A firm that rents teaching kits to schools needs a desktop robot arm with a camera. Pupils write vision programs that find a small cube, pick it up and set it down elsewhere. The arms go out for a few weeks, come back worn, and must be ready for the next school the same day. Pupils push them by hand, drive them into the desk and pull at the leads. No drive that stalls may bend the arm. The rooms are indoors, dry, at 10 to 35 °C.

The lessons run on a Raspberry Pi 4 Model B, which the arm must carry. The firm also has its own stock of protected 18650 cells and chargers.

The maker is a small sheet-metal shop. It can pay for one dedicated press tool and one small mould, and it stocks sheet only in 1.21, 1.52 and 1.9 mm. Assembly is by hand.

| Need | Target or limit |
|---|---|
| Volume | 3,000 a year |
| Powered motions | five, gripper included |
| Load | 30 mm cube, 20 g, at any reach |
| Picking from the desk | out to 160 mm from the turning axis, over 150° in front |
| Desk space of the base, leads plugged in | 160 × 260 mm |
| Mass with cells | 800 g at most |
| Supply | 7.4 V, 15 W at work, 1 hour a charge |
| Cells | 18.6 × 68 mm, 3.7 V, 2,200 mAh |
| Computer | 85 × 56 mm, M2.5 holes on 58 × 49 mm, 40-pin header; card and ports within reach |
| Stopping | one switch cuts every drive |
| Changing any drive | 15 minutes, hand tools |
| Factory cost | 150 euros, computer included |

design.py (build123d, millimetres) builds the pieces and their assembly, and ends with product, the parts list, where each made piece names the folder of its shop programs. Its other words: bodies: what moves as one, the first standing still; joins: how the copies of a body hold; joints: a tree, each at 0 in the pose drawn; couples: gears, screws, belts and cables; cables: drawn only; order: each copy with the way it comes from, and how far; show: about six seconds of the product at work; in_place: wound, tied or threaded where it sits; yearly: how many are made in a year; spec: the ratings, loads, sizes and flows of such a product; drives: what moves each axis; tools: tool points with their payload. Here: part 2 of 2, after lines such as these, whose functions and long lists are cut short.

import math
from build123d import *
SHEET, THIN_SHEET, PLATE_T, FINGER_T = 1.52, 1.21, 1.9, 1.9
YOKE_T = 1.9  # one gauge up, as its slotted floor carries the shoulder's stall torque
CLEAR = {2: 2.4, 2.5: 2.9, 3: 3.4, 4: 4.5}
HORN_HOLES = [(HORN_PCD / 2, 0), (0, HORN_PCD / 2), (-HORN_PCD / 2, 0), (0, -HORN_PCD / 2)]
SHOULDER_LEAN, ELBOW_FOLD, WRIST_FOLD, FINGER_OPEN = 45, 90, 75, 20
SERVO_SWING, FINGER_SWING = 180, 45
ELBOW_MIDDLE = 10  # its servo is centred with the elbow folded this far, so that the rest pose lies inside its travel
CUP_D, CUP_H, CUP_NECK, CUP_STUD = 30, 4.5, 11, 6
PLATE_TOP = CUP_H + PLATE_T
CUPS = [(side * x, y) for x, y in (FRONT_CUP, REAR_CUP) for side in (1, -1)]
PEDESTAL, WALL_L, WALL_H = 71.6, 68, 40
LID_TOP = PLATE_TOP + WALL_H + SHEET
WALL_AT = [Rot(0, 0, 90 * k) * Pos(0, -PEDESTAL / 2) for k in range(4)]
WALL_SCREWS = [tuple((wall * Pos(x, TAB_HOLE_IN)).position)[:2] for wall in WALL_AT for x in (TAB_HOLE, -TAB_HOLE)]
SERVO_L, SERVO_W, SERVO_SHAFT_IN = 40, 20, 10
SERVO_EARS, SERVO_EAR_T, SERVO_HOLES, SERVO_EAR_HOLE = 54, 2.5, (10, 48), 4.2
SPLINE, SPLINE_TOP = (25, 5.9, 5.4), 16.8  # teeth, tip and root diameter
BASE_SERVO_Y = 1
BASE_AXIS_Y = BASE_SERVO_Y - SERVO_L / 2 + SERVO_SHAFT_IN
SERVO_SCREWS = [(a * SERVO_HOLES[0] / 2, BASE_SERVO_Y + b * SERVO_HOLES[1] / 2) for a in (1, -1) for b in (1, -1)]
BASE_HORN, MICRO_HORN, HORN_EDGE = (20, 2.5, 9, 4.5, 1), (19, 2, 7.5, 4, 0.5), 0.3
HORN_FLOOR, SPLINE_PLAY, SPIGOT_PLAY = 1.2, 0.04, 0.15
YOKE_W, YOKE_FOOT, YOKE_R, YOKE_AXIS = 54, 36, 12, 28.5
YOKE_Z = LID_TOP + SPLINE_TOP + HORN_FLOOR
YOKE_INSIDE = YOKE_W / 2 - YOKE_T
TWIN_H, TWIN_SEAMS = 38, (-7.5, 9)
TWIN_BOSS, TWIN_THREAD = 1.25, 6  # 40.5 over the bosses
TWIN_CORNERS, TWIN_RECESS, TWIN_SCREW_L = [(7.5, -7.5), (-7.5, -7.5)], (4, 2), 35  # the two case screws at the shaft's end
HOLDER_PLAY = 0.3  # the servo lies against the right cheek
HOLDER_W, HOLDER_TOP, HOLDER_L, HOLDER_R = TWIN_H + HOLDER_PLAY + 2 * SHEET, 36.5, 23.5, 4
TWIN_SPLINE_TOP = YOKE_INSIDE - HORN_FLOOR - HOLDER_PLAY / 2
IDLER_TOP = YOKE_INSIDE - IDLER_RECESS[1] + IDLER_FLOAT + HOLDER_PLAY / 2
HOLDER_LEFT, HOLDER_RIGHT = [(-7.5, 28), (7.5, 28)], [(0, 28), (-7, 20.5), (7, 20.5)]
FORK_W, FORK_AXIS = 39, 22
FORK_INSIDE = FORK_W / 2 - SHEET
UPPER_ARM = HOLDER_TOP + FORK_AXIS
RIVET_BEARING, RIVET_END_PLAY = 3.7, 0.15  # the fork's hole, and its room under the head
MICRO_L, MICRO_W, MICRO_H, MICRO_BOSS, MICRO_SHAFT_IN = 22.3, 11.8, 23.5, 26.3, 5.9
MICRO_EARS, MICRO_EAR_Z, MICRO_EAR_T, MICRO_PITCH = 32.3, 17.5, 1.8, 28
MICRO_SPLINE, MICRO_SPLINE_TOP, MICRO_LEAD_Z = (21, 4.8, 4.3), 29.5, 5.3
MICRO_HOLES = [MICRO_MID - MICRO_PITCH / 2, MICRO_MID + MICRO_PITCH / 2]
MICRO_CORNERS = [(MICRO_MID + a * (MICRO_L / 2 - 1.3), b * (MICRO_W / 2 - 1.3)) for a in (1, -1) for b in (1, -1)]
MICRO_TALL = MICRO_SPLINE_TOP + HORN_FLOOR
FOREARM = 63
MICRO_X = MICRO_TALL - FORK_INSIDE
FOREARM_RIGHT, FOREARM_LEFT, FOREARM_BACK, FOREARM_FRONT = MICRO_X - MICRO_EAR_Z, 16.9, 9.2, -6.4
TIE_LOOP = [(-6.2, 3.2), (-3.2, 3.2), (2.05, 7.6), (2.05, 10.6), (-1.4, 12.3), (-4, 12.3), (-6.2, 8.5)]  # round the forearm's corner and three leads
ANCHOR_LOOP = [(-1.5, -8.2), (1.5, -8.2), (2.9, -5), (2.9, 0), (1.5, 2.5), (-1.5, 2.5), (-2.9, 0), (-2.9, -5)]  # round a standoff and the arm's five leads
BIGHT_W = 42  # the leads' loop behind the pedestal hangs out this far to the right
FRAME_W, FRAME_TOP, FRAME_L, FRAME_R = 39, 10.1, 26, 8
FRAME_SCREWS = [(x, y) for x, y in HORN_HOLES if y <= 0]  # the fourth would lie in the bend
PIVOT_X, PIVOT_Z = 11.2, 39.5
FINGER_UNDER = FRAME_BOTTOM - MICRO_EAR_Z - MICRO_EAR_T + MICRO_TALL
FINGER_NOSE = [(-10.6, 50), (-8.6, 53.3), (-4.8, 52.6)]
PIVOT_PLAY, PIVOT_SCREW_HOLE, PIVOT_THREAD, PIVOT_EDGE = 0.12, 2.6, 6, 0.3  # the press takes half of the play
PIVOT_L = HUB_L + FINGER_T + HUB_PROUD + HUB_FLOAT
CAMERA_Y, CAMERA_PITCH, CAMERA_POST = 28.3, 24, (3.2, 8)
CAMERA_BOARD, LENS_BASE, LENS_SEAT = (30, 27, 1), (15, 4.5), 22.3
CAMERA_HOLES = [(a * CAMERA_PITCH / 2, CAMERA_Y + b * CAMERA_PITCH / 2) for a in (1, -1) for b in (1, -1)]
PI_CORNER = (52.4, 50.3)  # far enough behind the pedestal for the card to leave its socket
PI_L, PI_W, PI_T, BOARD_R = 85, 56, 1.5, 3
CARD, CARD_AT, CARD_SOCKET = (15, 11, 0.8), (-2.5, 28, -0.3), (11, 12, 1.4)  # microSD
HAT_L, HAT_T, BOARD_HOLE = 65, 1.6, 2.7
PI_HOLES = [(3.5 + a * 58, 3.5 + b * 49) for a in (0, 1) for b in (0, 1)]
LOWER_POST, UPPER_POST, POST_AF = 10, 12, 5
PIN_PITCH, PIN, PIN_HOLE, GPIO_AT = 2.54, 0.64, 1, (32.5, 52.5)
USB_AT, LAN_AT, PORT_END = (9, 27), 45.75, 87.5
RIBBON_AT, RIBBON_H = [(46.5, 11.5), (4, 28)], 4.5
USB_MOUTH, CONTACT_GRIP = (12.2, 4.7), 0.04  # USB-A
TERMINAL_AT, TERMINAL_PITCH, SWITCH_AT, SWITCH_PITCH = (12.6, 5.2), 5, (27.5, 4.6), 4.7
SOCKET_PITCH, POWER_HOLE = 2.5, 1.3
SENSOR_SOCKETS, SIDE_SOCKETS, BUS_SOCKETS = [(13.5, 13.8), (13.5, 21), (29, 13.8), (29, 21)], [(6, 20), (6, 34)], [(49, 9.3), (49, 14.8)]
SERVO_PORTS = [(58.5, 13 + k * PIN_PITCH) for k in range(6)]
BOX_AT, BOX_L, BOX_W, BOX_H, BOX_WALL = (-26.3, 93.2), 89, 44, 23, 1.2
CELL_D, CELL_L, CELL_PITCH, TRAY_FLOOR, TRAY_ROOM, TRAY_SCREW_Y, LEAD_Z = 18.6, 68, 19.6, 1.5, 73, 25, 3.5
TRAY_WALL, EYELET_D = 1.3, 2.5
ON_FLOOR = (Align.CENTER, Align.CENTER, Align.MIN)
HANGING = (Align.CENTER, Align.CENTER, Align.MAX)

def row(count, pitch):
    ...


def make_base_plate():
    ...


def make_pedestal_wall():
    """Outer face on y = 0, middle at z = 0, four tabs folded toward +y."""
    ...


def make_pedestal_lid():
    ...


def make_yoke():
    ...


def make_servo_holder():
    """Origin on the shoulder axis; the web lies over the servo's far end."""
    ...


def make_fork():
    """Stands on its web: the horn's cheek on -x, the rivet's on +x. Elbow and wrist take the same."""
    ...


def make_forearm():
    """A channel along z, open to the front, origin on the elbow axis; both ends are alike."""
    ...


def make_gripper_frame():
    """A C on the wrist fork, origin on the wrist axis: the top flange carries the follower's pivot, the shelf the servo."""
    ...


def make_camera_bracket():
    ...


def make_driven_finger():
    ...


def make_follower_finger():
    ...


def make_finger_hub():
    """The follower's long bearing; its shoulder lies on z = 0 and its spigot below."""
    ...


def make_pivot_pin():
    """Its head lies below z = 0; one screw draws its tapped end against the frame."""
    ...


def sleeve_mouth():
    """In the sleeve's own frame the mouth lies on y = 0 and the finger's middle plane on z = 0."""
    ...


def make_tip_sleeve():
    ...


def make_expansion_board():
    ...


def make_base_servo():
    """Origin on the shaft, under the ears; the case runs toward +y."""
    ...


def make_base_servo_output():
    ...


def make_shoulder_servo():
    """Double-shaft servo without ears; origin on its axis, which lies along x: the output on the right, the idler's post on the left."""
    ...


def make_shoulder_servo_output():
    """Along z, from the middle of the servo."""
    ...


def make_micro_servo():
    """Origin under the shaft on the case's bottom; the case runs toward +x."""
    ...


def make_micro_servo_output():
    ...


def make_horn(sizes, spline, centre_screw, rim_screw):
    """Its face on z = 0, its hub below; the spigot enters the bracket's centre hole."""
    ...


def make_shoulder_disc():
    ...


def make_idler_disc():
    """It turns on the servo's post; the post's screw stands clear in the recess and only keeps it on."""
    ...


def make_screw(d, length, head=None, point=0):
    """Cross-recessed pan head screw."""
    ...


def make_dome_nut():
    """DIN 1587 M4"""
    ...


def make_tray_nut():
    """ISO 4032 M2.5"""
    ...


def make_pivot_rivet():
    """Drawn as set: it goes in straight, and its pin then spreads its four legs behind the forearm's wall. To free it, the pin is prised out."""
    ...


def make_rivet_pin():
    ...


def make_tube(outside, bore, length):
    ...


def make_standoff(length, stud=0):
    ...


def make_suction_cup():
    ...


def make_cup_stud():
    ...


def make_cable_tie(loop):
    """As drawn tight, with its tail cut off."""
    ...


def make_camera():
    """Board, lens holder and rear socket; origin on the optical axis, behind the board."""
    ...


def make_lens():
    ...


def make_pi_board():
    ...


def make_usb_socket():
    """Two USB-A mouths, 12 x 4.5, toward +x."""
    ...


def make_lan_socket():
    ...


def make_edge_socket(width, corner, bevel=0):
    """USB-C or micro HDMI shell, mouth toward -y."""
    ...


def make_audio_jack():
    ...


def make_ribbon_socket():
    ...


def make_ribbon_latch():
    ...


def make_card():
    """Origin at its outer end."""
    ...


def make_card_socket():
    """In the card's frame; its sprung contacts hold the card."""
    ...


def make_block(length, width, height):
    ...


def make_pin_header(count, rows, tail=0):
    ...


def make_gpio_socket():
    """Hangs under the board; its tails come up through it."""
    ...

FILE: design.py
def make_terminal():
    """Two-way screw terminal, wire mouths toward -y."""
    with BuildPart() as terminal:
        with BuildSketch(Plane.YZ):
            Polygon((-3.8, 0), (3.8, 0), (3.8, 6.2), (2.4, 8.5), (-2.6, 8.5), (-3.8, 5.8), align=None)
        extrude(amount=TERMINAL_PITCH + 0.5, both=True)
        with GridLocations(TERMINAL_PITCH, 1, 2, 1):
            Cylinder(0.5, 3.5, align=HANGING)
            with Locations((0, -1, 0.8)):
                Box(3.4, 5.6, 4.4, align=ON_FLOOR, mode=Mode.SUBTRACT)
            with Locations((0, 0, 5)):
                Cylinder(1.7, 4, align=ON_FLOOR, mode=Mode.SUBTRACT)
    return terminal.part


def make_terminal_clamp():
    with BuildPart() as clamp:
        with Locations((0, -0.9, 0.8)):
            Box(3.4, 5.4, 4.4, align=ON_FLOOR)
        with Locations((0, 0, 5)):
            Cylinder(1.7, 3.2, align=ON_FLOOR)
        with Locations((0, 0, 8.2)):
            Box(4, 0.6, 1.2, mode=Mode.SUBTRACT)
        with Locations((0, -3.6, 2.8)):
            Box(2.2, 3, 2.2, mode=Mode.SUBTRACT)
    return clamp.part


def make_switch():
    with BuildPart() as switch:
        Box(17, 6.6, 6.3, align=ON_FLOOR)
        with Locations((0, 0, 6.3)):
            Box(8.7, 4.3, 4, mode=Mode.SUBTRACT)
        with GridLocations(SWITCH_PITCH, 1, 3, 1):
            Box(0.9, 0.6, 3.5, align=HANGING)
    return switch.part


def make_white_socket(ways):
    """Keyed, shrouded header at 2.5 pitch, mouth up."""
    with BuildPart() as socket:
        with BuildSketch() as outline:
            Rectangle(ways * SOCKET_PITCH + 2.4, 4.9)
            chamfer(outline.vertices().group_by(Axis.Y)[-1].sort_by(Axis.X)[0], 1)
        extrude(amount=6)
        with BuildSketch(Plane.XY.offset(6)):
            add(outline.sketch)
            offset(amount=-0.7)
        extrude(amount=-4.5, mode=Mode.SUBTRACT)
        with Locations((0, 0, -3)):
            with GridLocations(SOCKET_PITCH, 1, ways, 1):
                Cylinder(0.35, 8.2, align=ON_FLOOR)
    return socket.part


def make_side_socket():
    """The same with four ways, lying, mouth toward -x."""
    with BuildPart() as socket:
        with Locations((1, 0, 0)):
            Box(7.5, 4 * SOCKET_PITCH + 2.4, 4.4, align=(Align.MAX, Align.CENTER, Align.MIN))
        with Locations((-6.5, 0, 2.2)):
            Box(9.5, 4 * SOCKET_PITCH + 1, 3, mode=Mode.SUBTRACT)
        with Locations((-6.5, 0, 4.4)):
            Box(4, 4 * SOCKET_PITCH - 1, 2, mode=Mode.SUBTRACT)
        with GridLocations(1, SOCKET_PITCH, 1, 4):
            Cylinder(0.35, 3, align=HANGING)
            with Locations((-3.5, 0, 2.2)):
                Cylinder(0.35, 4, rotation=(0, 90, 0))
    return socket.part


def make_servo_plug():
    """JR servo plug, keyed by two bevels; origin under its middle contact."""
    with BuildPart() as plug:
        Box(7.8, 2.5, 14, align=ON_FLOOR)
        chamfer(plug.edges().filter_by(Axis.Z).group_by(Axis.Y)[0], 0.6)
        with GridLocations(PIN_PITCH, 1, 3, 1):
            Box(PIN - CONTACT_GRIP, PIN - CONTACT_GRIP, 6.5, align=ON_FLOOR, mode=Mode.SUBTRACT)
    return plug.part


def make_usb_plug():
    """USB-A plug, 12 x 4.5; origin at the socket's mouth."""
    with BuildPart() as plug:
        with Locations((-3, 0, 0)):
            Box(12, USB_MOUTH[0] + CONTACT_GRIP, USB_MOUTH[1] + CONTACT_GRIP)
        with Locations((3, 0, 0)):
            Box(13, 14, 7, align=(Align.MIN, Align.CENTER, Align.CENTER))
        fillet(plug.edges().filter_by(Axis.X).group_by(SortBy.LENGTH)[-1], 2)
    return plug.part


# ---------------------------------------------------------------- bought: battery box


def make_battery_tray():
    width, length = BOX_W - 2 * BOX_WALL - 0.2, BOX_L - 2 * BOX_WALL - 0.2
    with BuildPart() as tray:
        Box(width, length, BOX_H - 3, align=ON_FLOOR)
        with Locations((0, 0, TRAY_FLOOR)):
            Box(width - 2, TRAY_ROOM, BOX_H, align=ON_FLOOR, mode=Mode.SUBTRACT)
            with GridLocations(1, (TRAY_ROOM + length) / 2, 1, 2):
                Box(width - 2, (length - TRAY_ROOM) / 2 - 2 * TRAY_WALL, BOX_H, align=ON_FLOOR, mode=Mode.SUBTRACT)
            Box(CELL_PITCH - CELL_D, 30, 12, align=ON_FLOOR)
        with Locations((0, 0, 14)):
            Box(BOX_W, 30, BOX_H, align=ON_FLOOR, mode=Mode.SUBTRACT)
        with GridLocations(1, 2 * TRAY_SCREW_Y, 1, 2):
            Hole(CLEAR[2.5] / 2)
        with Locations((0, 0, TRAY_FLOOR + CELL_D / 2)):
            with GridLocations(CELL_PITCH, 1, 2, 1):
                Cylinder(EYELET_D / 2, TRAY_ROOM + 4, rotation=(90, 0, 0), mode=Mode.SUBTRACT)
        with GridLocations(1, length, 1, 2):
            with Locations((0, 0, 5)):
                Cylinder(0.6, 10, rotation=(0, 90, 0))  # beads for the cover
        with Locations(*[(x, -TRAY_ROOM / 2, LEAD_Z) for x in row(2, CELL_PITCH)]):
            Box(3, 10, 3, align=(Align.CENTER, Align.MAX, Align.CENTER), mode=Mode.SUBTRACT)  # outlets of the leads
    return tray.part


def make_battery_cover():
    with BuildPart() as cover:
        Box(BOX_W, BOX_L, BOX_H, align=ON_FLOOR)
        fillet(cover.edges().filter_by(Axis.Z) + cover.edges().group_by(Axis.Z)[-1], 1.5)
        fillet(cover.edges().group_by(Axis.Z)[0], 0.7)
        with Locations((0, -BOX_L / 2, BOX_H - 2.5)):
            Box(12, 1.6, 1.2)  # lip to lift it by
        Box(BOX_W - 2 * BOX_WALL, BOX_L - 2 * BOX_WALL, BOX_H - BOX_WALL, align=ON_FLOOR, mode=Mode.SUBTRACT)
        with Locations((0, 0, TRAY_FLOOR + CELL_D + 0.1)):
            with GridLocations(1, 24, 1, 2):
                Box(BOX_W - 6, 1, BOX_H - BOX_WALL - TRAY_FLOOR - CELL_D, align=ON_FLOOR)  # ribs over the cells
        with GridLocations(1, BOX_L - 2 * BOX_WALL - 0.2, 1, 2):
            with Locations((0, 0, 5)):
                Cylinder(0.65, 10.4, rotation=(0, 90, 0), mode=Mode.SUBTRACT)
        with Locations(*[(x, -BOX_L / 2, 0) for x in row(2, CELL_PITCH)]):
            Box(3, 4, LEAD_Z + 1.5, align=ON_FLOOR, mode=Mode.SUBTRACT)
    return cover.part


def make_cell():
    with BuildPart() as cell:
        Cylinder(CELL_D / 2, CELL_L - 1.2, align=ON_FLOOR)
        chamfer(cell.edges().filter_by(GeomType.CIRCLE), 0.4)
        Cylinder(3.3, CELL_L, align=ON_FLOOR)
    return cell.part


def make_contact(reach):
    """A plate riveted to the tray's wall, with its button, or with its conical spring of plated bronze as pressed by the cell."""
    with BuildPart() as contact:
        Box(11, CELL_D - 1, 0.4, align=ON_FLOOR)
        Cone(4.5 if reach > 2 else 2.8, 2.5, reach, align=ON_FLOOR)
        Cylinder(EYELET_D / 2, TRAY_WALL, align=HANGING)
        with Locations((0, 0, -TRAY_WALL)):
            Cylinder(2, 0.4, align=HANGING)
        if reach > 2:
            with Locations((0, 0, 0.4)):
                Cone(3.9, 2, reach - 0.4, align=ON_FLOOR, mode=Mode.SUBTRACT)
    return contact.part


def make_cell_link():
    with BuildPart() as link:
        Box(CELL_PITCH - 11, 0.4, 6, align=(Align.CENTER, Align.MAX, Align.CENTER))
    return link.part


# ---------------------------------------------------------------- frames of the links

yoke_at = Pos(0, BASE_AXIS_Y, YOKE_Z)
shoulder_at = yoke_at * Pos(0, 0, YOKE_AXIS)
upper_at = shoulder_at * Rot(-SHOULDER_LEAN, 0, 0)
twin_at = upper_at * Pos(-HOLDER_PLAY / 2, 0, 0)
elbow_at = upper_at * Pos(0, 0, UPPER_ARM)
fore_at = elbow_at * Rot(ELBOW_FOLD, 0, 0)
hand_at = fore_at * Pos(0, 0, FOREARM) * Rot(WRIST_FOLD, 0, 0)
camera_at = hand_at * Pos(0, CAMERA_Y, FORK_AXIS - SHEET + CAMERA_POST[1])
driven_at = hand_at * Pos(PIVOT_X, FINGER_UNDER + FINGER_T, PIVOT_Z) * Rot(90, 0, 0) * Rot(0, 0, -FINGER_OPEN)
follower_at = hand_at * Pos(-PIVOT_X, FINGER_UNDER, PIVOT_Z) * Rot(90, 0, 0) * Rot(0, 180, 0) * Rot(0, 0, -FINGER_OPEN)
posts_at = Pos(*PI_CORNER, PLATE_TOP) * Rot(0, 0, 90)
pi_at = posts_at * Pos(0, 0, LOWER_POST)
pi_top = pi_at * Pos(0, 0, PI_T)
hat_at = pi_top * Pos(0, 0, UPPER_POST)
hat_top = hat_at * Pos(0, 0, HAT_T)
usb_plug_at = pi_top * Pos(PORT_END, USB_AT[1], 3.8)
box_at = Pos(*BOX_AT, PLATE_TOP)
card_at = pi_at * Pos(*CARD_AT) * Rot(180, 0, 0)
anchor_at = Pos((pi_top * Pos(*PI_HOLES[1], UPPER_POST / 2)).position)

OVER, TO_LEFT, TO_RIGHT, TO_TOP = Rot(180, 0, 0), Plane.YZ.location, Plane((0, 0, 0), x_dir=(0, 1, 0), z_dir=(-1, 0, 0)).location, Rot(-90, 0, 0)
micro_at = [
    fore_at * Plane((MICRO_X, 0, 0), x_dir=(0, 0, 1), z_dir=(-1, 0, 0)).location,
    fore_at * Plane((MICRO_X, 0, FOREARM), x_dir=(0, 0, -1), z_dir=(-1, 0, 0)).location,
    hand_at * Plane((PIVOT_X, FINGER_UNDER - MICRO_TALL, PIVOT_Z), x_dir=(-1, 0, 0), z_dir=(0, 1, 0)).location,
]
horn_at = [elbow_at * Pos(-FORK_INSIDE, 0, 0) * TO_RIGHT, hand_at * Pos(-FORK_INSIDE, 0, 0) * TO_RIGHT, driven_at * Pos(0, 0, FINGER_T) * OVER]
idler_at, drive_at = shoulder_at * Pos(YOKE_INSIDE, 0, 0) * TO_LEFT, shoulder_at * Pos(-YOKE_INSIDE, 0, 0) * TO_RIGHT
rivet_at = [at * Pos(FORK_W / 2 + RIVET_END_PLAY, 0, 0) * TO_LEFT for at in (fore_at, fore_at * Pos(0, 0, FOREARM))]
pivot_at = hand_at * Pos(-PIVOT_X, FRAME_TOP, PIVOT_Z) * TO_TOP
cell_at = [box_at * Rot(0, 0, turn) * Pos(-CELL_PITCH / 2, -TRAY_ROOM / 2, TRAY_FLOOR + CELL_D / 2) * TO_TOP for turn in (0, 180)]  # in series; plus at the front left
SPRING_REACH, BUTTON_REACH = TRAY_ROOM - CELL_L - 1.5, 1.5

if __name__ == "__main__":
    m2 = {length: make_screw(2, length) for length in (4, 5, 6, 8)}
    m25 = {length: make_screw(2.5, length) for length in (4, 5, 6)}
    tapping, case_screw, twin_screw = make_screw(2, 6, (3.8, 1.66), 1.6), make_screw(1.2, 18), make_screw(1.6, TWIN_SCREW_L)
    wall, fork, sleeve, micro_horn = make_pedestal_wall(), make_fork(), make_tip_sleeve(), make_horn(MICRO_HORN, MICRO_SPLINE, 2, 2)
    micro, micro_output, rivet, rivet_pin, m3x8 = make_micro_servo(), make_micro_servo_output(), make_pivot_rivet(), make_rivet_pin(), make_screw(3, 8)
    cup, stud, dome_nut, cell, tray_nut = make_suction_cup(), make_cup_stud(), make_dome_nut(), make_cell(), make_tray_nut()
    lower_post, upper_post, camera_post = make_standoff(LOWER_POST), make_standoff(UPPER_POST, 6), make_tube(CAMERA_POST[0], 2, CAMERA_POST[1])
    usb, hdmi, ribbon, latch = make_usb_socket(), make_edge_socket(6.6, 0.5, 1.1), make_ribbon_socket(), make_ribbon_latch()
    chip, clamp = make_block(6, 6, 0.9), make_terminal_clamp()
    sensor_socket, bus_socket, side_socket = make_white_socket(4), make_white_socket(3), make_side_socket()
    servo_header, servo_plug, spring, button = make_pin_header(3, 1, 3), make_servo_plug(), make_contact(SPRING_REACH), make_contact(BUTTON_REACH)
    assembly = Compound(children=[
        Pos(0, 0, CUP_H) * make_base_plate(),  # Base plate-1
        *[Pos(*at) * cup for at in CUPS],  # Suction cup
        *[Pos(*at) * stud for at in CUPS],  # Cup stud
        *[Pos(*at, PLATE_TOP) * dome_nut for at in CUPS],  # Dome nut
        *[at * Pos(0, 0, PLATE_TOP + WALL_H / 2) * wall for at in WALL_AT],  # Pedestal wall
        *[Pos(*at, CUP_H) * OVER * m25[5] for at in WALL_SCREWS],  # Wall screw
        Pos(0, 0, LID_TOP - SHEET) * make_pedestal_lid(),  # Pedestal lid-1
        *[Pos(*at, LID_TOP) * m25[4] for at in WALL_SCREWS],  # Lid screw
        Pos(0, BASE_AXIS_Y, LID_TOP) * make_base_servo(),  # Base servo-1
        Pos(0, BASE_AXIS_Y, LID_TOP) * make_base_servo_output(),  # Base servo output-1
        *[Pos(*at, LID_TOP + SERVO_EAR_T) * m3x8 for at in SERVO_SCREWS],  # Base servo screw
        yoke_at * make_horn(BASE_HORN, SPLINE, 3, 2.5),  # Base horn-1
        yoke_at * make_screw(3, 5),  # Base horn screw-1
        yoke_at * make_yoke(),  # Yoke-1
        *[yoke_at * Pos(*at, YOKE_T) * m25[4] for at in HORN_HOLES],  # Yoke screw
        drive_at * make_shoulder_disc(),  # Shoulder disc-1
        idler_at * make_idler_disc(),  # Idler disc-1
        drive_at * m25[5],  # Disc screw-1
        twin_at * Pos(IDLER_TOP, 0, 0) * TO_LEFT * m25[5],  # Disc screw-2
        *[at * Pos(*hole, YOKE_T) * tapping for at in (drive_at, idler_at) for hole in HORN_HOLES],  # Cheek screw
        drive_at * Pos(0, 0, -HORN_FLOOR - TWIN_SPLINE_TOP) * make_shoulder_servo_output(),  # Shoulder servo output-1
        twin_at * make_shoulder_servo(),  # Shoulder servo-1
        *[twin_at * Pos(TWIN_RECESS[1] - TWIN_H / 2, *at) * TO_RIGHT * twin_screw for at in TWIN_CORNERS],  # Long case screw
        upper_at * make_servo_holder(),  # Servo holder-1
        *[upper_at * Pos(HOLDER_W / 2, *at) * TO_LEFT * m2[6] for at in HOLDER_LEFT],  # Holder screw
        *[upper_at * Pos(-HOLDER_W / 2, *at) * TO_RIGHT * m2[6] for at in HOLDER_RIGHT],  # Holder screw
        upper_at * Pos(0, 0, HOLDER_TOP) * fork,  # Fork-1
        hand_at * Pos(0, 0, FORK_AXIS) * OVER * fork,  # Fork-2
        *[upper_at * Pos(*at, HOLDER_TOP + SHEET) * m2[6] for at in HORN_HOLES],  # Fork screw
        *[hand_at * Pos(*at, FORK_AXIS - SHEET - THIN_SHEET) * OVER * m2[6] for at in FRAME_SCREWS],  # Fork screw
        fore_at * make_forearm(),  # Forearm-1
        fore_at * Pos(0, 0, FOREARM / 2) * make_cable_tie(TIE_LOOP),  # Cable tie-1
        anchor_at * Rot(0, 180, 0) * make_cable_tie(ANCHOR_LOOP),  # Anchor tie-1
        *[at * micro for at in micro_at],  # Micro servo
        *[at * Pos(*corner, 1) * OVER * case_screw for at in micro_at for corner in MICRO_CORNERS],  # Case screw
        *[at * Pos(0, 0, -MICRO_TALL) * micro_output for at in horn_at],  # Micro servo output
        *[at * Pos(x, 0, MICRO_EAR_Z + MICRO_EAR_T) * m2[8] for at in micro_at[:2] for x in MICRO_HOLES],  # Ear screw
        *[micro_at[2] * Pos(x, 0, MICRO_EAR_Z) * OVER * m2[6] for x in MICRO_HOLES],  # Shelf screw
        *[at * micro_horn for at in horn_at],  # Micro horn
        *[at * m2[4] for at in horn_at],  # Micro horn screw
        *[at * Pos(*hole, SHEET) * m2[4] for at in horn_at[:2] for hole in HORN_HOLES],  # Joint screw
        *[at * rivet for at in rivet_at],  # Pivot rivet
        *[at * rivet_pin for at in rivet_at],  # Rivet pin
        hand_at * make_gripper_frame(),  # Gripper frame-1
        driven_at * make_driven_finger(),  # Driven finger-1
        *[horn_at[2] * Pos(*hole, FINGER_T) * m2[4] for hole in HORN_HOLES],  # Finger screw
        follower_at * make_follower_finger(),  # Follower finger-1
        *[at * sleeve_mouth() * sleeve for at in (driven_at, follower_at)],  # Tip sleeve
        follower_at * Pos(0, 0, FINGER_T) * make_finger_hub(),  # Finger hub-1
        pivot_at * Pos(0, 0, -SHEET - PIVOT_L) * make_pivot_pin(),  # Pivot pin-1
        pivot_at * m25[6],  # Pivot screw-1
        hand_at * Pos(0, 0, FORK_AXIS - SHEET - THIN_SHEET) * make_camera_bracket(),  # Camera bracket-1
        *[hand_at * Pos(*at, FORK_AXIS - SHEET) * camera_post for at in CAMERA_HOLES],  # Camera standoff
        *[hand_at * Pos(*at, FORK_AXIS - SHEET - THIN_SHEET) * OVER * m2[4] for at in CAMERA_HOLES],  # Camera screw
        *[camera_at * Pos(x, y - CAMERA_Y, CAMERA_BOARD[2]) * m2[4] for x, y in CAMERA_HOLES],  # Camera screw
        camera_at * make_camera(),  # Camera-1
        camera_at * make_lens(),  # Lens-1
        *[posts_at * Pos(*at) * lower_post for at in PI_HOLES],  # Lower standoff
        *[posts_at * Pos(*at, -PLATE_T) * OVER * m25[6] for at in PI_HOLES],  # Standoff screw
        *[pi_top * Pos(*at) * upper_post for at in PI_HOLES],  # Upper standoff
        *[hat_top * Pos(*at) * m25[6] for at in PI_HOLES],  # Standoff screw
        pi_at * make_pi_board(),  # Raspberry Pi-1
        *[pi_top * Pos(PORT_END, y) * usb for y in USB_AT],  # Pi USB socket
        pi_top * Pos(PORT_END, LAN_AT) * make_lan_socket(),  # Pi network socket-1
        pi_top * Pos(11.2, 0) * make_edge_socket(9, 1.4),  # Pi power socket-1
        *[pi_top * Pos(x, 0) * hdmi for x in (26, 39.5)],  # Pi video socket
        pi_top * Pos(54, 0) * make_audio_jack(),  # Pi audio jack-1
        *[pi_top * Pos(*at) * ribbon for at in RIBBON_AT],  # Pi ribbon socket
        *[pi_top * Pos(*at, RIBBON_H) * latch for at in RIBBON_AT],  # Pi ribbon latch
        pi_top * Pos(12, 42.5) * make_block(10.5, 13, 1.6),  # Pi radio-1
        *[pi_top * Pos(*at) * chip for at in ((11, 12), (59.5, 23.5), (59, 38))],  # Pi chip
        pi_top * Pos(29.25, 32.5) * make_block(15, 15, 2.4),  # Pi processor-1
        pi_top * Pos(45, 32.5) * make_block(10, 15, 1),  # Pi memory-1
        card_at * make_card_socket(),  # Pi card socket-1
        card_at * make_card(),  # Memory card-1
        pi_top * Pos(*GPIO_AT) * make_pin_header(20, 2),  # Pi header-1
        hat_at * make_expansion_board(),  # Expansion board-1
        hat_at * Pos(*GPIO_AT) * make_gpio_socket(),  # GPIO socket-1
        hat_top * Pos(*TERMINAL_AT) * make_terminal(),  # Terminal-1
        *[hat_top * Pos(*TERMINAL_AT) * Pos(x, 0) * clamp for x in row(2, TERMINAL_PITCH)],  # Terminal clamp
        hat_top * Pos(*SWITCH_AT) * make_switch(),  # Power switch-1
        hat_top * Pos(*SWITCH_AT) * Pos(2.2, 0, 4.3) * make_block(4.2, 4.2, 6.7),  # Switch knob-1
        *[hat_top * Pos(*at) * sensor_socket for at in SENSOR_SOCKETS],  # Sensor socket
        *[hat_top * Pos(*at) * side_socket for at in SIDE_SOCKETS],  # Side socket
        *[hat_top * Pos(*at) * bus_socket for at in BUS_SOCKETS],  # Bus socket
        *[hat_top * Pos(*at) * servo_header for at in SERVO_PORTS],  # Servo header
        *[hat_top * Pos(*at, 2.5) * servo_plug for at in SERVO_PORTS[:5]],  # Servo plug
        usb_plug_at * make_usb_plug(),  # Camera plug-1
        box_at * make_battery_tray(),  # Battery tray-1
        *[box_at * Pos(0, y, TRAY_FLOOR) * m25[6] for y in (TRAY_SCREW_Y, -TRAY_SCREW_Y)],  # Tray screw
        *[box_at * Pos(0, y, -PLATE_T) * OVER * tray_nut for y in (TRAY_SCREW_Y, -TRAY_SCREW_Y)],  # Tray nut
        *[at * spring for at in cell_at],  # Spring contact
        *[at * Pos(0, 0, TRAY_ROOM) * OVER * button for at in cell_at],  # Button contact
        box_at * Pos(0, TRAY_ROOM / 2, TRAY_FLOOR + CELL_D / 2) * make_cell_link(),  # Cell link-1
        *[at * Pos(0, 0, SPRING_REACH) * cell for at in cell_at],  # Cell
        box_at * make_battery_cover(),  # Battery cover-1
    ])


def copies(name, *numbers):
    return [f"{name}-{n}" for n in numbers]


def first(name, count, skip=0):
    return copies(name, *range(skip + 1, skip + count + 1))


def spot(frame, *point):
    return [round(v, 3) for v in (frame * Pos(*point)).position]


def way(frame, *direction):
    return [round(v, 4) for v in ((frame * Pos(*direction)).position - frame.position).normalized()]


def put(names, frame, direction, travel=30):
    return {"put": [names] if isinstance(names, str) else names, "from": way(frame, *direction), "travel": travel}

def moves(frame, *steps):
    return [[round(v, 3) for v in (frame * Pos(*step)).position - frame.position] for step in steps]


def thread(d, pitch, start, end, male=False):
    return {"male": male, "d": d, "pitch": pitch, "from": list(start), "to": list(end)}


def horn_threads(sizes, d, pitch):
    return [thread(d, pitch, (*at, 0), (*at, -sizes[1])) for at in HORN_HOLES]


def made(folder, material, finish, **more):
    return {"folder": folder, "material": material, "finish": finish, **more}


def unit(name, finish, material, grams, **more):
    return {"bought": name, "finish": finish, "material": material, "grams": grams, **more}


def screw(size):
    return {"bought": f"ISO7045 {size}", "finish": "chrome"}


def cable(d, finish, *points):
    return {"d": d, "finish": finish, "through": [[body, spot(frame, *at), way(frame, *heading)] for body, frame, at, heading in points]}


def outlet(body, k):
    return body, micro_at[k], (-MICRO_SHAFT_IN + 1, 0, MICRO_LEAD_Z), (-1, 0, 0)


def from_the_tie(x, y, lane):
    """Through the tie at x, y and round the outside of the elbow, where the lead takes its lane."""
    return [("forearm", fore_at, (x, y, FOREARM / 2), DOWN), ("forearm", fore_at, (lane, 14, -7), (0, -0.2, -1)), ("forearm", fore_at, (lane, 0, -20), (0, -1, -0.25))]


def down_the_arm(x):
    return [("upper arm", upper_at, (x, 17, 44), (0, -0.35, -1)), ("upper arm", upper_at, (x, 12.5, 22), (0, 0, -1)), ("yoke", yoke_at, (x, 19, 8), (-0.1, 0.15, -1))]


def bight(x, y, anchor):
    """A loose loop behind the pedestal, which pays out as base, shoulder and elbow turn, and from it up through the anchor tie."""
    loop = [("base", WORLD, (x - BIGHT_W + 10, y - 4, LID_TOP + 4), (-0.7, 0.5, -0.6)), ("base", WORLD, (x - BIGHT_W, y, 30), DOWN), ("base", WORLD, (x / 2 - 14, y + 1, 13), (1, 0.15, 0))]
    return loop + [("base", anchor_at, (*anchor, z), UP) for z in (0, 9)]


def to_port(k):
    """Low over the board and down into the plug on servo port k + 1."""
    px, py = SERVO_PORTS[k]
    return [("base", hat_top, (10, py + 20, 11.5), (1, -0.4, 0)), ("base", hat_top, (px - 25, py + 8, 12), (1, -0.45, 0.1)), ("base", hat_top, (px - 7, py, 22.5), (1, -0.1, 0.2)), ("base", hat_top, (px, py, 16.5), DOWN)]


def battery_lead(side, finish):
    x, y = side * CELL_PITCH / 2, 40 + side
    mouth = (TERMINAL_AT[0] + side * TERMINAL_PITCH / 2, TERMINAL_AT[1] - 2.1, 2.8)
    return cable(1.6, finish, ("base", box_at, (x, -TRAY_ROOM / 2, LEAD_Z), (0, -1, 0)), ("base", box_at, (x, -BOX_L / 2 - 0.5, LEAD_Z), (0, -1, 0)),
                 ("base", WORLD, (BOX_AT[0] + x + 8, y, PLATE_TOP + 2.5), (1, 0, 0)), ("base", WORLD, (44, y, PLATE_TOP + 2.5), (1, 0, 0)),
                 ("base", hat_top, (mouth[0] - 6, -10 - side, -7), (0.6, 0, 1)), ("base", hat_top, (mouth[0], -0.5, mouth[2]), (0, 1, 0)), ("base", hat_top, mouth, (0, 1, 0)))


WORLD, UP, DOWN, LEFT, RIGHT, TOP, UNDER = Pos(), (0, 0, 1), (0, 0, -1), (1, 0, 0), (-1, 0, 0), (0, 1, 0), (0, -1, 0)
ALU, BLUE, BLACK = "aluminium 5052-H32", "#12b2f4 anodised aluminium", "#232325 anodised aluminium"
CASE, WHITE = "#222224 plastic", "#e2e2e4 plastic"
BASE_SERVO = "standard digital servo 40 x 20 x 40.5, metal gears 275:1, two ball bearings, 6 to 7.4 V, at 6 V 15 kgf cm and 1.6 A at stall"
TWIN_SERVO = "double-shaft digital servo 40 x 20 x 40.5, metal gears 275:1, two ball bearings, 6 to 7.4 V, at 6 V 15 kgf cm and 1.6 A at stall"
MICRO_SERVO = "micro servo 22.3 x 11.8 x 26.3, metal gears 320:1, stall protection, 4.8 to 6 V, at 6 V 2.2 kgf cm and 0.85 A at stall"
PI, CAMERA, CUP = "Raspberry Pi 4 Model B, 5 V 6 W", "USB camera module 640 x 480 with 120 degree M12 lens, 5 V 1 W", "suction cup 30 with M4 stud"
TERMINAL, SWITCH, HOLDER = "screw terminal, 2 ways at 5.0, 10 A", "slide switch, one pole, 8 A at 12 V", "battery holder for two 18650 cells in series, 10 A, plated bronze contacts of 10 milliohm, 18 AWG leads"
PI_PARTS = ["Raspberry Pi-1", *first("Pi USB socket", 2), *first("Pi video socket", 2), *first("Pi ribbon socket", 2), *first("Pi chip", 3)]
PI_PARTS += [f"Pi {name}-1" for name in ("network socket", "power socket", "audio jack", "processor", "memory", "radio", "card socket", "header")]
SIDESTEP = (MICRO_HORN[4] + FORK_INSIDE - FOREARM_LEFT) / 2  # the forearm enters its fork in the middle of its play, and is then moved over onto the horn's spigot
CONTACTS = [*first("Spring contact", 2), *first("Button contact", 2)]
SOLDERED = [*first("Sensor socket", 4), *first("Side socket", 2), *first("Bus socket", 2), *first("Servo header", 6)]

product = {
    "name": "Raspberry Pi vision robot arm, five servos",
    "yearly": 3000,
    "pieces": {
        "Base plate": made("base_plate", ALU, BLACK),
        "Pedestal wall": made("pedestal_wall", ALU, BLUE),
        "Pedestal lid": made("pedestal_lid", ALU, BLUE),
        "Yoke": made("yoke", ALU, BLUE),
        "Servo holder": made("servo_holder", ALU, BLUE),
        "Fork": made("fork", ALU, BLUE),
        "Forearm": made("forearm", ALU, BLUE),
        "Gripper frame": made("gripper_frame", ALU, BLACK),
        "Camera bracket": made("camera_bracket", ALU, BLACK),
        "Driven finger": made("driven_finger", ALU, "#38383a anodised aluminium"),
        "Follower finger": made("follower_finger", ALU, "#38383a anodised aluminium"),
        "Tip sleeve": made("tip_sleeve", "silicone", "#2c2c2e rubber"),
        "Finger hub": made("finger_hub", "acetal (POM)", "#d0d0d2 plastic"),
        "Pivot pin": made("pivot_pin", "stainless steel 303", "steel", threads=[thread(2.5, 0.45, (0, 0, PIVOT_L), (0, 0, PIVOT_L - PIVOT_THREAD))]),
        "Expansion board": made("expansion_board", "FR4", "black plastic"),
        "Base servo": unit(BASE_SERVO, CASE, "PA6-GF30", 56),
        "Base servo output": unit(BASE_SERVO, "steel", "steel", 4, threads=[thread(3, 0.5, (0, 0, SPLINE_TOP), (0, 0, SPLINE_TOP - 6))]),
        "Shoulder servo": unit(TWIN_SERVO, CASE, "PA6-GF30", 57, threads=[
            *[thread(2, 0.4, (side * TWIN_H / 2, *at), (side * (TWIN_H / 2 - TWIN_THREAD), *at)) for side, holes in ((1, HOLDER_LEFT), (-1, HOLDER_RIGHT)) for at in holes],
            *[thread(1.6, 0.35, (TWIN_RECESS[1] - TWIN_H / 2, *at), (TWIN_H / 2, *at)) for at in TWIN_CORNERS],
            thread(2.5, 0.45, (IDLER_TOP, 0, 0), (IDLER_TOP - TWIN_THREAD, 0, 0))]),
        "Shoulder servo output": unit(TWIN_SERVO, "steel", "steel", 4, threads=[thread(2.5, 0.45, (0, 0, TWIN_SPLINE_TOP), (0, 0, TWIN_SPLINE_TOP - TWIN_THREAD))]),
        "Long case screw": unit("pan head screw M1.6 x 35, supplied fitted", "chrome", "steel", 0.5, threads=[thread(1.6, 0.35, (0, 0, 0), (0, 0, -TWIN_SCREW_L), True)]),
        "Base horn": unit("aluminium disc horn 20, 25 teeth, four M2.5 on 14", "aluminium", "aluminium 6061-T6", 2.1, threads=horn_threads(BASE_HORN, 2.5, 0.45)),
        "Micro horn": unit("aluminium disc horn 19, 21 teeth, four M2 on 14", "aluminium", "aluminium 6061-T6", 1.6, threads=horn_threads(MICRO_HORN, 2, 0.4)),
        "Shoulder disc": unit("drive disc 20, 25 teeth, four pilots on 14, supplied with the shoulder's servo", CASE, "PA6-GF30", 1.4),
        "Idler disc": unit("idler disc 20, plain bore, four pilots on 14, supplied with the shoulder's servo", CASE, "acetal (POM)", 1.4),
        "Pivot rivet": unit("nylon push rivet 3.5 x 6, grip 3.5 to 4.5", CASE, "PA6", 0.06, set=True),
        "Rivet pin": unit("centre pin 2 x 6, supplied in the push rivet", CASE, "PA6", 0.04),
        "Micro servo": unit(MICRO_SERVO, CASE, "PA6-GF30", 10.5, threads=[thread(1.2, 0.25, (*at, 1), (*at, 20)) for at in MICRO_CORNERS]),
        "Micro servo output": unit(MICRO_SERVO, "brass", "brass", 1, threads=[thread(2, 0.4, (0, 0, MICRO_SPLINE_TOP), (0, 0, MICRO_SPLINE_TOP - 5))]),
        "Case screw": unit("pan head screw M1.2 x 18, supplied fitted", "chrome", "steel", 0.15, threads=[thread(1.2, 0.25, (0, 0, 0), (0, 0, -18), True)]),
        "Suction cup": unit(CUP, "clear", "PVC", 2),
        "Cup stud": unit(CUP, "zinc steel", "steel", 1, threads=[thread(4, 0.7, (0, 0, CUP_H), (0, 0, CUP_H + CUP_STUD), True)]),
        "Dome nut": {"bought": "DIN1587 M4", "finish": "chrome"},
        "Tray nut": {"bought": "ISO4032 M2.5", "finish": "chrome"},
        "Cheek screw": {"bought": "TAPPING 2x6", "finish": "chrome"},
        "Wall screw": screw("M2.5x5"), "Lid screw": screw("M2.5x4"), "Yoke screw": screw("M2.5x4"), "Disc screw": screw("M2.5x5"),
        "Standoff screw": screw("M2.5x6"), "Tray screw": screw("M2.5x6"),
        "Base servo screw": screw("M3x8"), "Base horn screw": screw("M3x5"), "Pivot screw": screw("M2.5x6"),
        "Holder screw": screw("M2x6"), "Fork screw": screw("M2x6"), "Ear screw": screw("M2x8"), "Shelf screw": screw("M2x6"),
        "Micro horn screw": screw("M2x4"), "Joint screw": screw("M2x4"), "Finger screw": screw("M2x4"), "Camera screw": screw("M2x4"),
        "Cable tie": unit("nylon cable tie 2.5 x 100", CASE, "PA6", 0.1, flexible=True),
        "Anchor tie": unit("nylon cable tie 2.5 x 80", CASE, "PA6", 0.1, flexible=True),
        "Camera standoff": unit("round brass standoff M2 x 8", "brass", "brass", 0.33, threads=[thread(2, 0.4, (0, 0, 0), (0, 0, CAMERA_POST[1]))]),
        "Lower standoff": unit("nylon hexagon standoff M2.5 x 10", WHITE, "PA6", 0.2, threads=[thread(2.5, 0.45, (0, 0, 0), (0, 0, LOWER_POST))]),
        "Upper standoff": unit("nylon hexagon standoff M2.5 x 12 with 6 mm stud", WHITE, "PA6", 0.3, threads=[thread(2.5, 0.45, (0, 0, UPPER_POST), (0, 0, UPPER_POST - 6)), thread(2.5, 0.45, (0, 0, 0), (0, 0, -6), True)]),
        "Camera": unit(CAMERA, "#1c1c1e plastic", "ABS", 8),
        "Lens": unit(CAMERA, "#2b2140 plastic", "glass", 1),
        "Raspberry Pi": unit(PI, "#3f8a1c plastic", "FR4", 20),
        "Pi USB socket": unit(PI, "steel", "steel", 5), "Pi network socket": unit(PI, "steel", "steel", 5),
        "Pi power socket": unit(PI, "steel", "steel", 0.8), "Pi video socket": unit(PI, "steel", "steel", 0.6),
        "Pi audio jack": unit(PI, CASE, "PA6", 1), "Pi ribbon socket": unit(PI, "#c4c4c6 plastic", "PA6", 0.6),
        "Pi processor": unit(PI, "steel", "copper", 2), "Pi memory": unit(PI, CASE, "bakelite", 0.4),
        "Pi ribbon latch": unit(PI, CASE, "PA6", 0.1), "Pi radio": unit(PI, "steel", "steel", 0.5), "Pi chip": unit(PI, CASE, "bakelite", 0.1),
        "Pi card socket": unit(PI, "steel", "steel", 0.5), "Pi header": unit(PI, CASE, "PBT-GF30", 3),
        "Memory card": unit("microSD card 32 GB", CASE, "bakelite", 0.25),
        "GPIO socket": unit("socket strip 2 x 20 at 2.54, 3 A a contact", "#3a3a3c plastic", "PBT-GF30", 3.5),
        "Terminal": unit(TERMINAL, "#1f66e0 plastic", "PA6", 0.8), "Terminal clamp": unit(TERMINAL, "steel", "brass", 0.5),
        "Power switch": unit(SWITCH, "steel", "steel", 1.8), "Switch knob": unit(SWITCH, CASE, "PA6", 0.2),
        "Sensor socket": unit("shrouded header 5267, 4 ways at 2.5, 3 A", WHITE, "PA6", 0.4),
        "Side socket": unit("shrouded header 5268, 4 ways at 2.5, 3 A", WHITE, "PA6", 0.5),
        "Bus socket": unit("shrouded header 5267, 3 ways at 2.5, 3 A", WHITE, "PA6", 0.3),
        "Servo header": unit("pin header 1 x 3 at 2.54, 3 A", "steel", "brass", 0.2),
        "Servo plug": unit("JR servo plug, 3 ways, crimped on its lead", CASE, "PA6", 0.4),
        "Camera plug": unit("USB-A plug, moulded on its lead", CASE, "PVC", 3),
        "Battery tray": unit(HOLDER, CASE, "ABS", 13), "Spring contact": unit(HOLDER, "steel", "phosphor bronze", 0.7),
        "Button contact": unit(HOLDER, "steel", "phosphor bronze", 0.6), "Cell link": unit(HOLDER, "steel", "phosphor bronze", 0.15),
        "Battery cover": unit("snap-on cover of the battery holder", "#303032 plastic", "ABS", 11),
        "Cell": unit("18650 lithium-ion cell 3.7 V 2200 mAh, 10 A continuous, 35 milliohm, with 12 A protection circuit and thermistor", "#3a66b8 plastic", "steel", 45),
    },
    "bodies": {
        "base": ["Base plate-1"],
        "yoke": ["Yoke-1", "Base servo output-1", "Base horn-1", "Base horn screw-1", *first("Yoke screw", 4), "Shoulder disc-1", "Idler disc-1", "Disc screw-1", *first("Cheek screw", 8), "Shoulder servo output-1"],
        "upper arm": ["Shoulder servo-1", *first("Long case screw", 2), "Disc screw-2", "Servo holder-1", *first("Holder screw", 5), "Fork-1", *first("Fork screw", 4), "Micro servo output-1", "Micro horn-1", "Micro horn screw-1", *first("Joint screw", 4)],
        "forearm": ["Forearm-1", *first("Micro servo", 2), *first("Case screw", 8), *first("Ear screw", 4), *first("Pivot rivet", 2), *first("Rivet pin", 2), "Cable tie-1"],
        "hand": ["Fork-2", *first("Fork screw", 3, 4), "Micro servo output-2", "Micro horn-2", "Micro horn screw-2", *first("Joint screw", 4, 4), "Gripper frame-1", "Micro servo-3", *first("Case screw", 4, 8),
                 *first("Shelf screw", 2), "Pivot screw-1", "Pivot pin-1", "Camera bracket-1", *first("Camera standoff", 4), *first("Camera screw", 8), "Camera-1", "Lens-1"],
        "driven finger": ["Driven finger-1", "Micro servo output-3", "Micro horn-3", "Micro horn screw-3", *first("Finger screw", 4), "Tip sleeve-1"],
        "follower finger": ["Follower finger-1", "Finger hub-1", "Tip sleeve-2"],
    },
    "joins": [
        ["Tip sleeve-1", "Driven finger-1", "press"], ["Tip sleeve-2", "Follower finger-1", "press"],
        *[join for k in (1, 2) for join in ([f"Pivot rivet-{k}", "Forearm-1", "stake"], [f"Rivet pin-{k}", f"Pivot rivet-{k}", "press"])],
        ["Finger hub-1", "Follower finger-1", "press"],
        ["Cable tie-1", "Forearm-1", "tie"], ["Anchor tie-1", "Upper standoff-2", "tie"],
        ["Battery cover-1", "Battery tray-1", "snap"],
        *[[part, "Expansion board-1", "solder"] for part in (*SOLDERED, "GPIO socket-1", "Terminal-1", "Power switch-1")],
        # The plugs and the card are pushed on and held by their sprung contacts; they pull off by hand
        *[[f"Servo plug-{k}", f"Servo header-{k}", "press"] for k in range(1, 6)],
        ["Camera plug-1", "Pi USB socket-2", "press"], ["Memory card-1", "Pi card socket-1", "press"],
        *[[part, "Raspberry Pi-1", "solder"] for part in PI_PARTS[1:]],
        ["Lens-1", "Camera-1", "glue"],
        *[[contact, "Battery tray-1", "stake"] for contact in CONTACTS],
        *[["Cell link-1", contact, "weld"] for contact in ("Spring contact-2", "Button contact-1")],
    ],
    "joints": [
        {"name": "base", "type": "hinge", "on": "base", "moves": "yoke", "at": spot(yoke_at, 0, 0, 0), "axis": [0, 0, 1], "range": [-SERVO_SWING / 2, SERVO_SWING / 2]},
        {"name": "shoulder", "type": "hinge", "on": "yoke", "moves": "upper arm", "at": spot(upper_at, 0, 0, 0), "axis": [1, 0, 0], "range": [SHOULDER_LEAN - SERVO_SWING / 2, SHOULDER_LEAN + SERVO_SWING / 2]},
        {"name": "elbow", "type": "hinge", "on": "upper arm", "moves": "forearm", "at": spot(fore_at, 0, 0, 0), "axis": [1, 0, 0], "range": [ELBOW_MIDDLE - ELBOW_FOLD - SERVO_SWING / 2, ELBOW_MIDDLE - ELBOW_FOLD + SERVO_SWING / 2]},
        {"name": "wrist", "type": "hinge", "on": "forearm", "moves": "hand", "at": spot(hand_at, 0, 0, 0), "axis": [1, 0, 0], "range": [-WRIST_FOLD - SERVO_SWING / 2, -WRIST_FOLD + SERVO_SWING / 2]},
        {"name": "gripper", "type": "hinge", "on": "hand", "moves": "driven finger", "at": spot(driven_at, 0, 0, 0), "axis": way(hand_at, *TOP), "range": [-FINGER_OPEN, FINGER_SWING - FINGER_OPEN]},
        {"name": "follower", "type": "hinge", "on": "hand", "moves": "follower finger", "at": spot(follower_at, 0, 0, 0), "axis": way(hand_at, *TOP), "range": [FINGER_OPEN - FINGER_SWING, FINGER_OPEN]},
    ],
    "couples": [{"follows": "follower", "drive": "gripper", "ratio": -1, "between": ["Follower finger-1", "Driven finger-1"]}],
    # Peak is the servo's stall torque at 6 V, rated is half of it; speeds are without load. A level arm and its load take 0.104 N m at the elbow.
    # The ranges are the servos' own; the controller keeps the hand off the pedestal and the table.
    # Each servo is held at its middle under power while its horn is fitted. With an odd number of teeth against four holes, a horn comes within 2.2 degrees; the controller stores the rest as a trim.
    "drives": [
        {"joint": "base", "by": ["Base servo-1", "Base servo output-1"], "rated": 0.73, "peak": 1.47, "speed": 300, "brake": False},
        {"joint": "shoulder", "by": ["Shoulder servo-1", "Shoulder servo output-1"], "rated": 0.73, "peak": 1.47, "speed": 300, "brake": False},
        *[{"joint": joint, "by": [f"Micro servo-{k}", f"Micro servo output-{k}"], "rated": 0.108, "peak": 0.216, "speed": 500, "brake": False} for k, joint in enumerate(("elbow", "wrist", "gripper"), 1)],
    ],
    "tools": [{"on": "Gripper frame-1", "at": spot(hand_at, 0, FINGER_UNDER + FINGER_T / 2, PIVOT_Z + FINGER_NOSE[0][1] - 4), "payload_kg": 0.02}],
    # Rails. VBAT: two 18650 cells, 7.4 V (8.4 full), 2 A at work and 6.5 A with all five servos stalled, by the red and black leads to the terminal, the 7 A fuse and the slide switch.
    # The switch is the only stop. It cuts all drives, also while the Pi runs on its USB-C socket. A gauge on the I2C bus lets the Pi warn at 6.9 V, and park the arm and shut down at 6.6 V.
    # +6V: a step-down converter of 8 A for all six servo ports, each behind a resettable fuse of 1.5 A. The two bus sockets take VBAT through another.
    # +5V: a converter of 5 A, set to 5.1 V, for the Pi and its camera (1.4 A, through an ideal diode and the 40-pin header) and, behind a resettable fuse of 0.5 A, the sensor sockets.
    # +3V3: the board's regulator, 50 mA, for the pulse driver, gauge, bus buffer, keys and lamps.
    # Base and shoulder (1.6 A each) take ports 1 and 2; wrist, elbow and gripper (0.85 A each) ports 3, 4 and 5. Port 6 is spare. Plus is the middle pin, so a plug turned round does no harm.
    # 113 mm of that lead arch from the camera to the forearm's tie, so that it bends on more than 3.5 diameters with the hand tipped right back
    # The tie on the forearm and the anchor tie on the board stack hold the leads; between them they hang free, and their other points only give them a shape
    "cables": [
        cable(1.3, "#d2571e plastic", ("base", WORLD, (0, BASE_SERVO_Y - SERVO_L / 2 + 1, LID_TOP - 23), UNDER), ("base", WORLD, (8, -27, LID_TOP - 22), LEFT), ("base", WORLD, (16, -18, LID_TOP - 20), TOP),
              ("base", WORLD, (13, 18, LID_TOP - 9), (-0.2, 1, 0.3)), ("base", WORLD, (10, PEDESTAL / 2, LID_TOP - 5), (0.2, 1, 0)), *to_port(0)),
        cable(1.3, "#d2571e plastic", ("upper arm", twin_at, (12, 0, -SERVO_SHAFT_IN - 4.5), DOWN), ("upper arm", upper_at, (11, 6, -21.5), (-0.2, 1, 0)), ("yoke", yoke_at, (9, 4, 6), (-0.2, 1, 0)),
              ("yoke", yoke_at, (4, 21, 1), (-0.4, 1, -0.7)), *bight(4, 38, (2.1, -4.3)), *to_port(1)),
        cable(1.3, "#e07a1e plastic", outlet("forearm", 1), ("forearm", fore_at, (6, 6.5, 79), (-0.2, 1, 0)), ("forearm", fore_at, (3, 13, 70), (-0.1, -0.1, -1)), *from_the_tie(0.6, 10, 1), *down_the_arm(1), *bight(1, 39.6, (0.7, -4.3)), *to_port(2)),
        cable(1.3, "#e07a1e plastic", outlet("forearm", 0), ("forearm", fore_at, (5, -3, -15), (-0.6, -0.8, -0.8)), *down_the_arm(-2), *bight(-2, 41.2, (-0.7, -4.3)), *to_port(3)),
        cable(1.3, "#e07a1e plastic", outlet("hand", 2), ("hand", hand_at, (22, -29, 33), DOWN), ("hand", hand_at, (8, -24, 24), (-1, 0.4, -0.3)), ("hand", hand_at, (-10.5, -6, 14), (-0.1, 1, -0.1)),
              ("hand", hand_at, (-10.5, 17, 1), (0, 0.2, -1)), ("forearm", fore_at, (-9, 17, 58), (0.1, -0.1, -1)), *from_the_tie(-5.5, 7.8, -9), *down_the_arm(-9), *bight(-9, 42.8, (-2.1, -4.3)), *to_port(4)),
        cable(3, "black rubber", ("hand", camera_at, (0, 0, -4), DOWN), ("hand", hand_at, (-1, CAMERA_Y + 8, -10), DOWN), ("hand", hand_at, (-3, 16, -30), UNDER), *from_the_tie(-2.4, 10.75, -5.5),
              *down_the_arm(-5.5), *bight(-5.5, 45.6, (0, -6.6)), ("base", WORLD, (-4, 59.5, 44.5), TOP), ("base", WORLD, (-1, 115, 37.5), (0, 1, -0.1)),
              ("base", usb_plug_at, (14, 30, 8), (1, 0, -0.4)), ("base", usb_plug_at, (31, 15, 2), (0, -1, -0.2)), ("base", usb_plug_at, (16, 0, 0), RIGHT)),
        battery_lead(1, "red plastic"), battery_lead(-1, "black plastic"),
    ],
    "order": [
        {"put": ["Base plate-1"]},
        {"group": "cup 1", "steps": [{"put": ["Suction cup-1", "Cup stud-1"]}]}, {"group": "cup 2", "steps": [{"put": ["Suction cup-2", "Cup stud-2"]}]},
        {"group": "cup 3", "steps": [{"put": ["Suction cup-3", "Cup stud-3"]}]}, {"group": "cup 4", "steps": [{"put": ["Suction cup-4", "Cup stud-4"]}]},
        *[step for k in range(4) for step in (put(f"Pedestal wall-{k + 1}", WORLD, UP, 50), put(first("Wall screw", 2, 2 * k), WORLD, DOWN))],
        *[step for k in range(1, 5) for step in (put(f"Standoff screw-{k}", WORLD, DOWN), put(f"Lower standoff-{k}", WORLD, UP))],
        *[put(f"@cup {k}", WORLD, DOWN) for k in range(1, 5)], put(first("Dome nut", 4), WORLD, UP),
        put(["Battery tray-1", *CONTACTS, "Cell link-1"], WORLD, UP), put(first("Tray screw", 2), WORLD, UP), put(first("Tray nut", 2), WORLD, DOWN),
        put("Pedestal lid-1", WORLD, UP), put(first("Lid screw", 8), WORLD, UP),
        put(["Base servo-1", "Base servo output-1"], WORLD, UP, 40), put(first("Base servo screw", 4), WORLD, UP),
        put("Base horn-1", WORLD, UP), put("Base horn screw-1", WORLD, UP), put("Yoke-1", WORLD, UP), put(first("Yoke screw", 4), WORLD, UP, 50),
        {"group": "shoulder servo", "steps": [{"put": ["Shoulder servo-1", "Shoulder servo output-1"]}, put(first("Long case screw", 2), WORLD, RIGHT, 40)]},
        {"group": "upper arm", "steps": [
            {"put": ["Servo holder-1"]}, put("Fork-1", upper_at, UP), put(first("Fork screw", 4), upper_at, UP, 40),
            put("@shoulder servo", upper_at, DOWN), put(first("Holder screw", 3, 2), WORLD, RIGHT), put(first("Holder screw", 2), WORLD, LEFT),
            put("Shoulder disc-1", WORLD, RIGHT), put("Idler disc-1", WORLD, LEFT)]},
        put("@upper arm", upper_at, UP, 50),
        put([*first("Cheek screw", 4), "Disc screw-1"], WORLD, RIGHT), put([*first("Cheek screw", 4, 4), "Disc screw-2"], WORLD, LEFT),
        *[{"group": f"servo {k + 1}", "steps": [{"put": [f"Micro servo-{k + 1}", f"Micro servo output-{k + 1}"]}, put(first("Case screw", 4, 4 * k), micro_at[k], DOWN)]} for k in range(3)],
        {"group": "forearm", "steps": [
            {"put": ["Forearm-1"]}, put("@servo 1", WORLD, RIGHT), put("@servo 2", WORLD, RIGHT), put(first("Ear screw", 4), WORLD, RIGHT), put(first("Micro horn", 2), WORLD, RIGHT)]},
        {"put": ["@forearm"], "path": moves(upper_at, (SIDESTEP, 0, 0), (0, 0, 40))},
        put("Pivot rivet-1", WORLD, LEFT), put("Rivet pin-1", WORLD, LEFT), put([*first("Joint screw", 4), "Micro horn screw-1"], WORLD, RIGHT),
        {"group": "driven finger", "steps": [
            {"put": ["Driven finger-1"]}, put("Tip sleeve-1", driven_at * sleeve_mouth(), TOP), put("Micro horn-3", hand_at, UNDER), put(first("Finger screw", 4), hand_at, TOP)]},
        {"group": "follower finger", "steps": [{"put": ["Follower finger-1"]}, put("Tip sleeve-2", follower_at * sleeve_mouth(), TOP), put("Finger hub-1", hand_at, TOP), put("Pivot pin-1", hand_at, UNDER)]},
        {"group": "hand", "steps": [
            {"put": ["Gripper frame-1"]}, put("Fork-2", hand_at, DOWN), put("Camera bracket-1", hand_at, DOWN, 40), put(first("Fork screw", 3, 4), hand_at, DOWN, 40),
            put("@servo 3", hand_at, UNDER), put(first("Shelf screw", 2), hand_at, UNDER),
            {"put": ["@driven finger"], "path": moves(hand_at, (0, 4, 0), (0, 0, 40))}, put("Micro horn screw-3", hand_at, TOP, 20),
            put("@follower finger", hand_at, RIGHT, 40), put("Pivot screw-1", hand_at, TOP, 12),
            put(first("Camera standoff", 4), hand_at, UP), put(first("Camera screw", 4), hand_at, DOWN, 40),
            put(["Camera-1", "Lens-1"], hand_at, UP, 40), put(first("Camera screw", 4, 4), hand_at, UP)]},
        {"put": ["@hand"], "path": moves(hand_at, (-SIDESTEP, 0, 0), (0, 0, 40))},
        put("Pivot rivet-2", WORLD, LEFT), put("Rivet pin-2", WORLD, LEFT), put([*first("Joint screw", 4, 4), "Micro horn screw-2"], WORLD, RIGHT),
        put([*PI_PARTS, *first("Pi ribbon latch", 2)], WORLD, UP), put(first("Upper standoff", 4), WORLD, UP),
        {"group": "expansion board", "steps": [
            {"put": ["Expansion board-1"]}, put("GPIO socket-1", WORLD, DOWN), put(["Terminal-1", *first("Terminal clamp", 2)], WORLD, UP), put(["Power switch-1", "Switch knob-1"], WORLD, UP),
            *[put(part, WORLD, UP) for part in SOLDERED]]},
        put("@expansion board", WORLD, UP), put(first("Standoff screw", 4, 4), WORLD, UP),
        *[put(plug, WORLD, UP) for plug in first("Servo plug", 5)], put("Camera plug-1", WORLD, TOP), {"put": ["Cable tie-1"], "in_place": "tied"}, {"put": ["Anchor tie-1"], "in_place": "tied"},
        {"put": ["Memory card-1"], "path": moves(card_at, (-CARD_SOCKET[0] - 0.7, 0, 0), (0, 40, 0))},
        put(first("Cell", 2), WORLD, UP), put("Battery cover-1", WORLD, UP),
    ],
    "show": [
        {"move": {"base": -50, "gripper": 20}, "seconds": 0.9},
        {"move": {"shoulder": 100, "elbow": -25, "wrist": -30}, "seconds": 1.1},
        {"move": {"gripper": 0}, "seconds": 0.4},
        {"move": {"shoulder": 45, "elbow": -50, "wrist": -35}, "seconds": 0.9},
        {"move": {"base": 55}, "seconds": 0.9},
        {"move": {"shoulder": 100, "elbow": -25, "wrist": -30}, "seconds": 0.9},
        {"move": {"gripper": 20}, "seconds": 0.3},
        {"move": {"base": 0, "shoulder": 0, "elbow": 0, "wrist": 0, "gripper": 0}, "seconds": 1.1},
    ],
    "spec": {"grams": 680, "volts": 7.4, "watts": 15, "run_hours": 1},
}
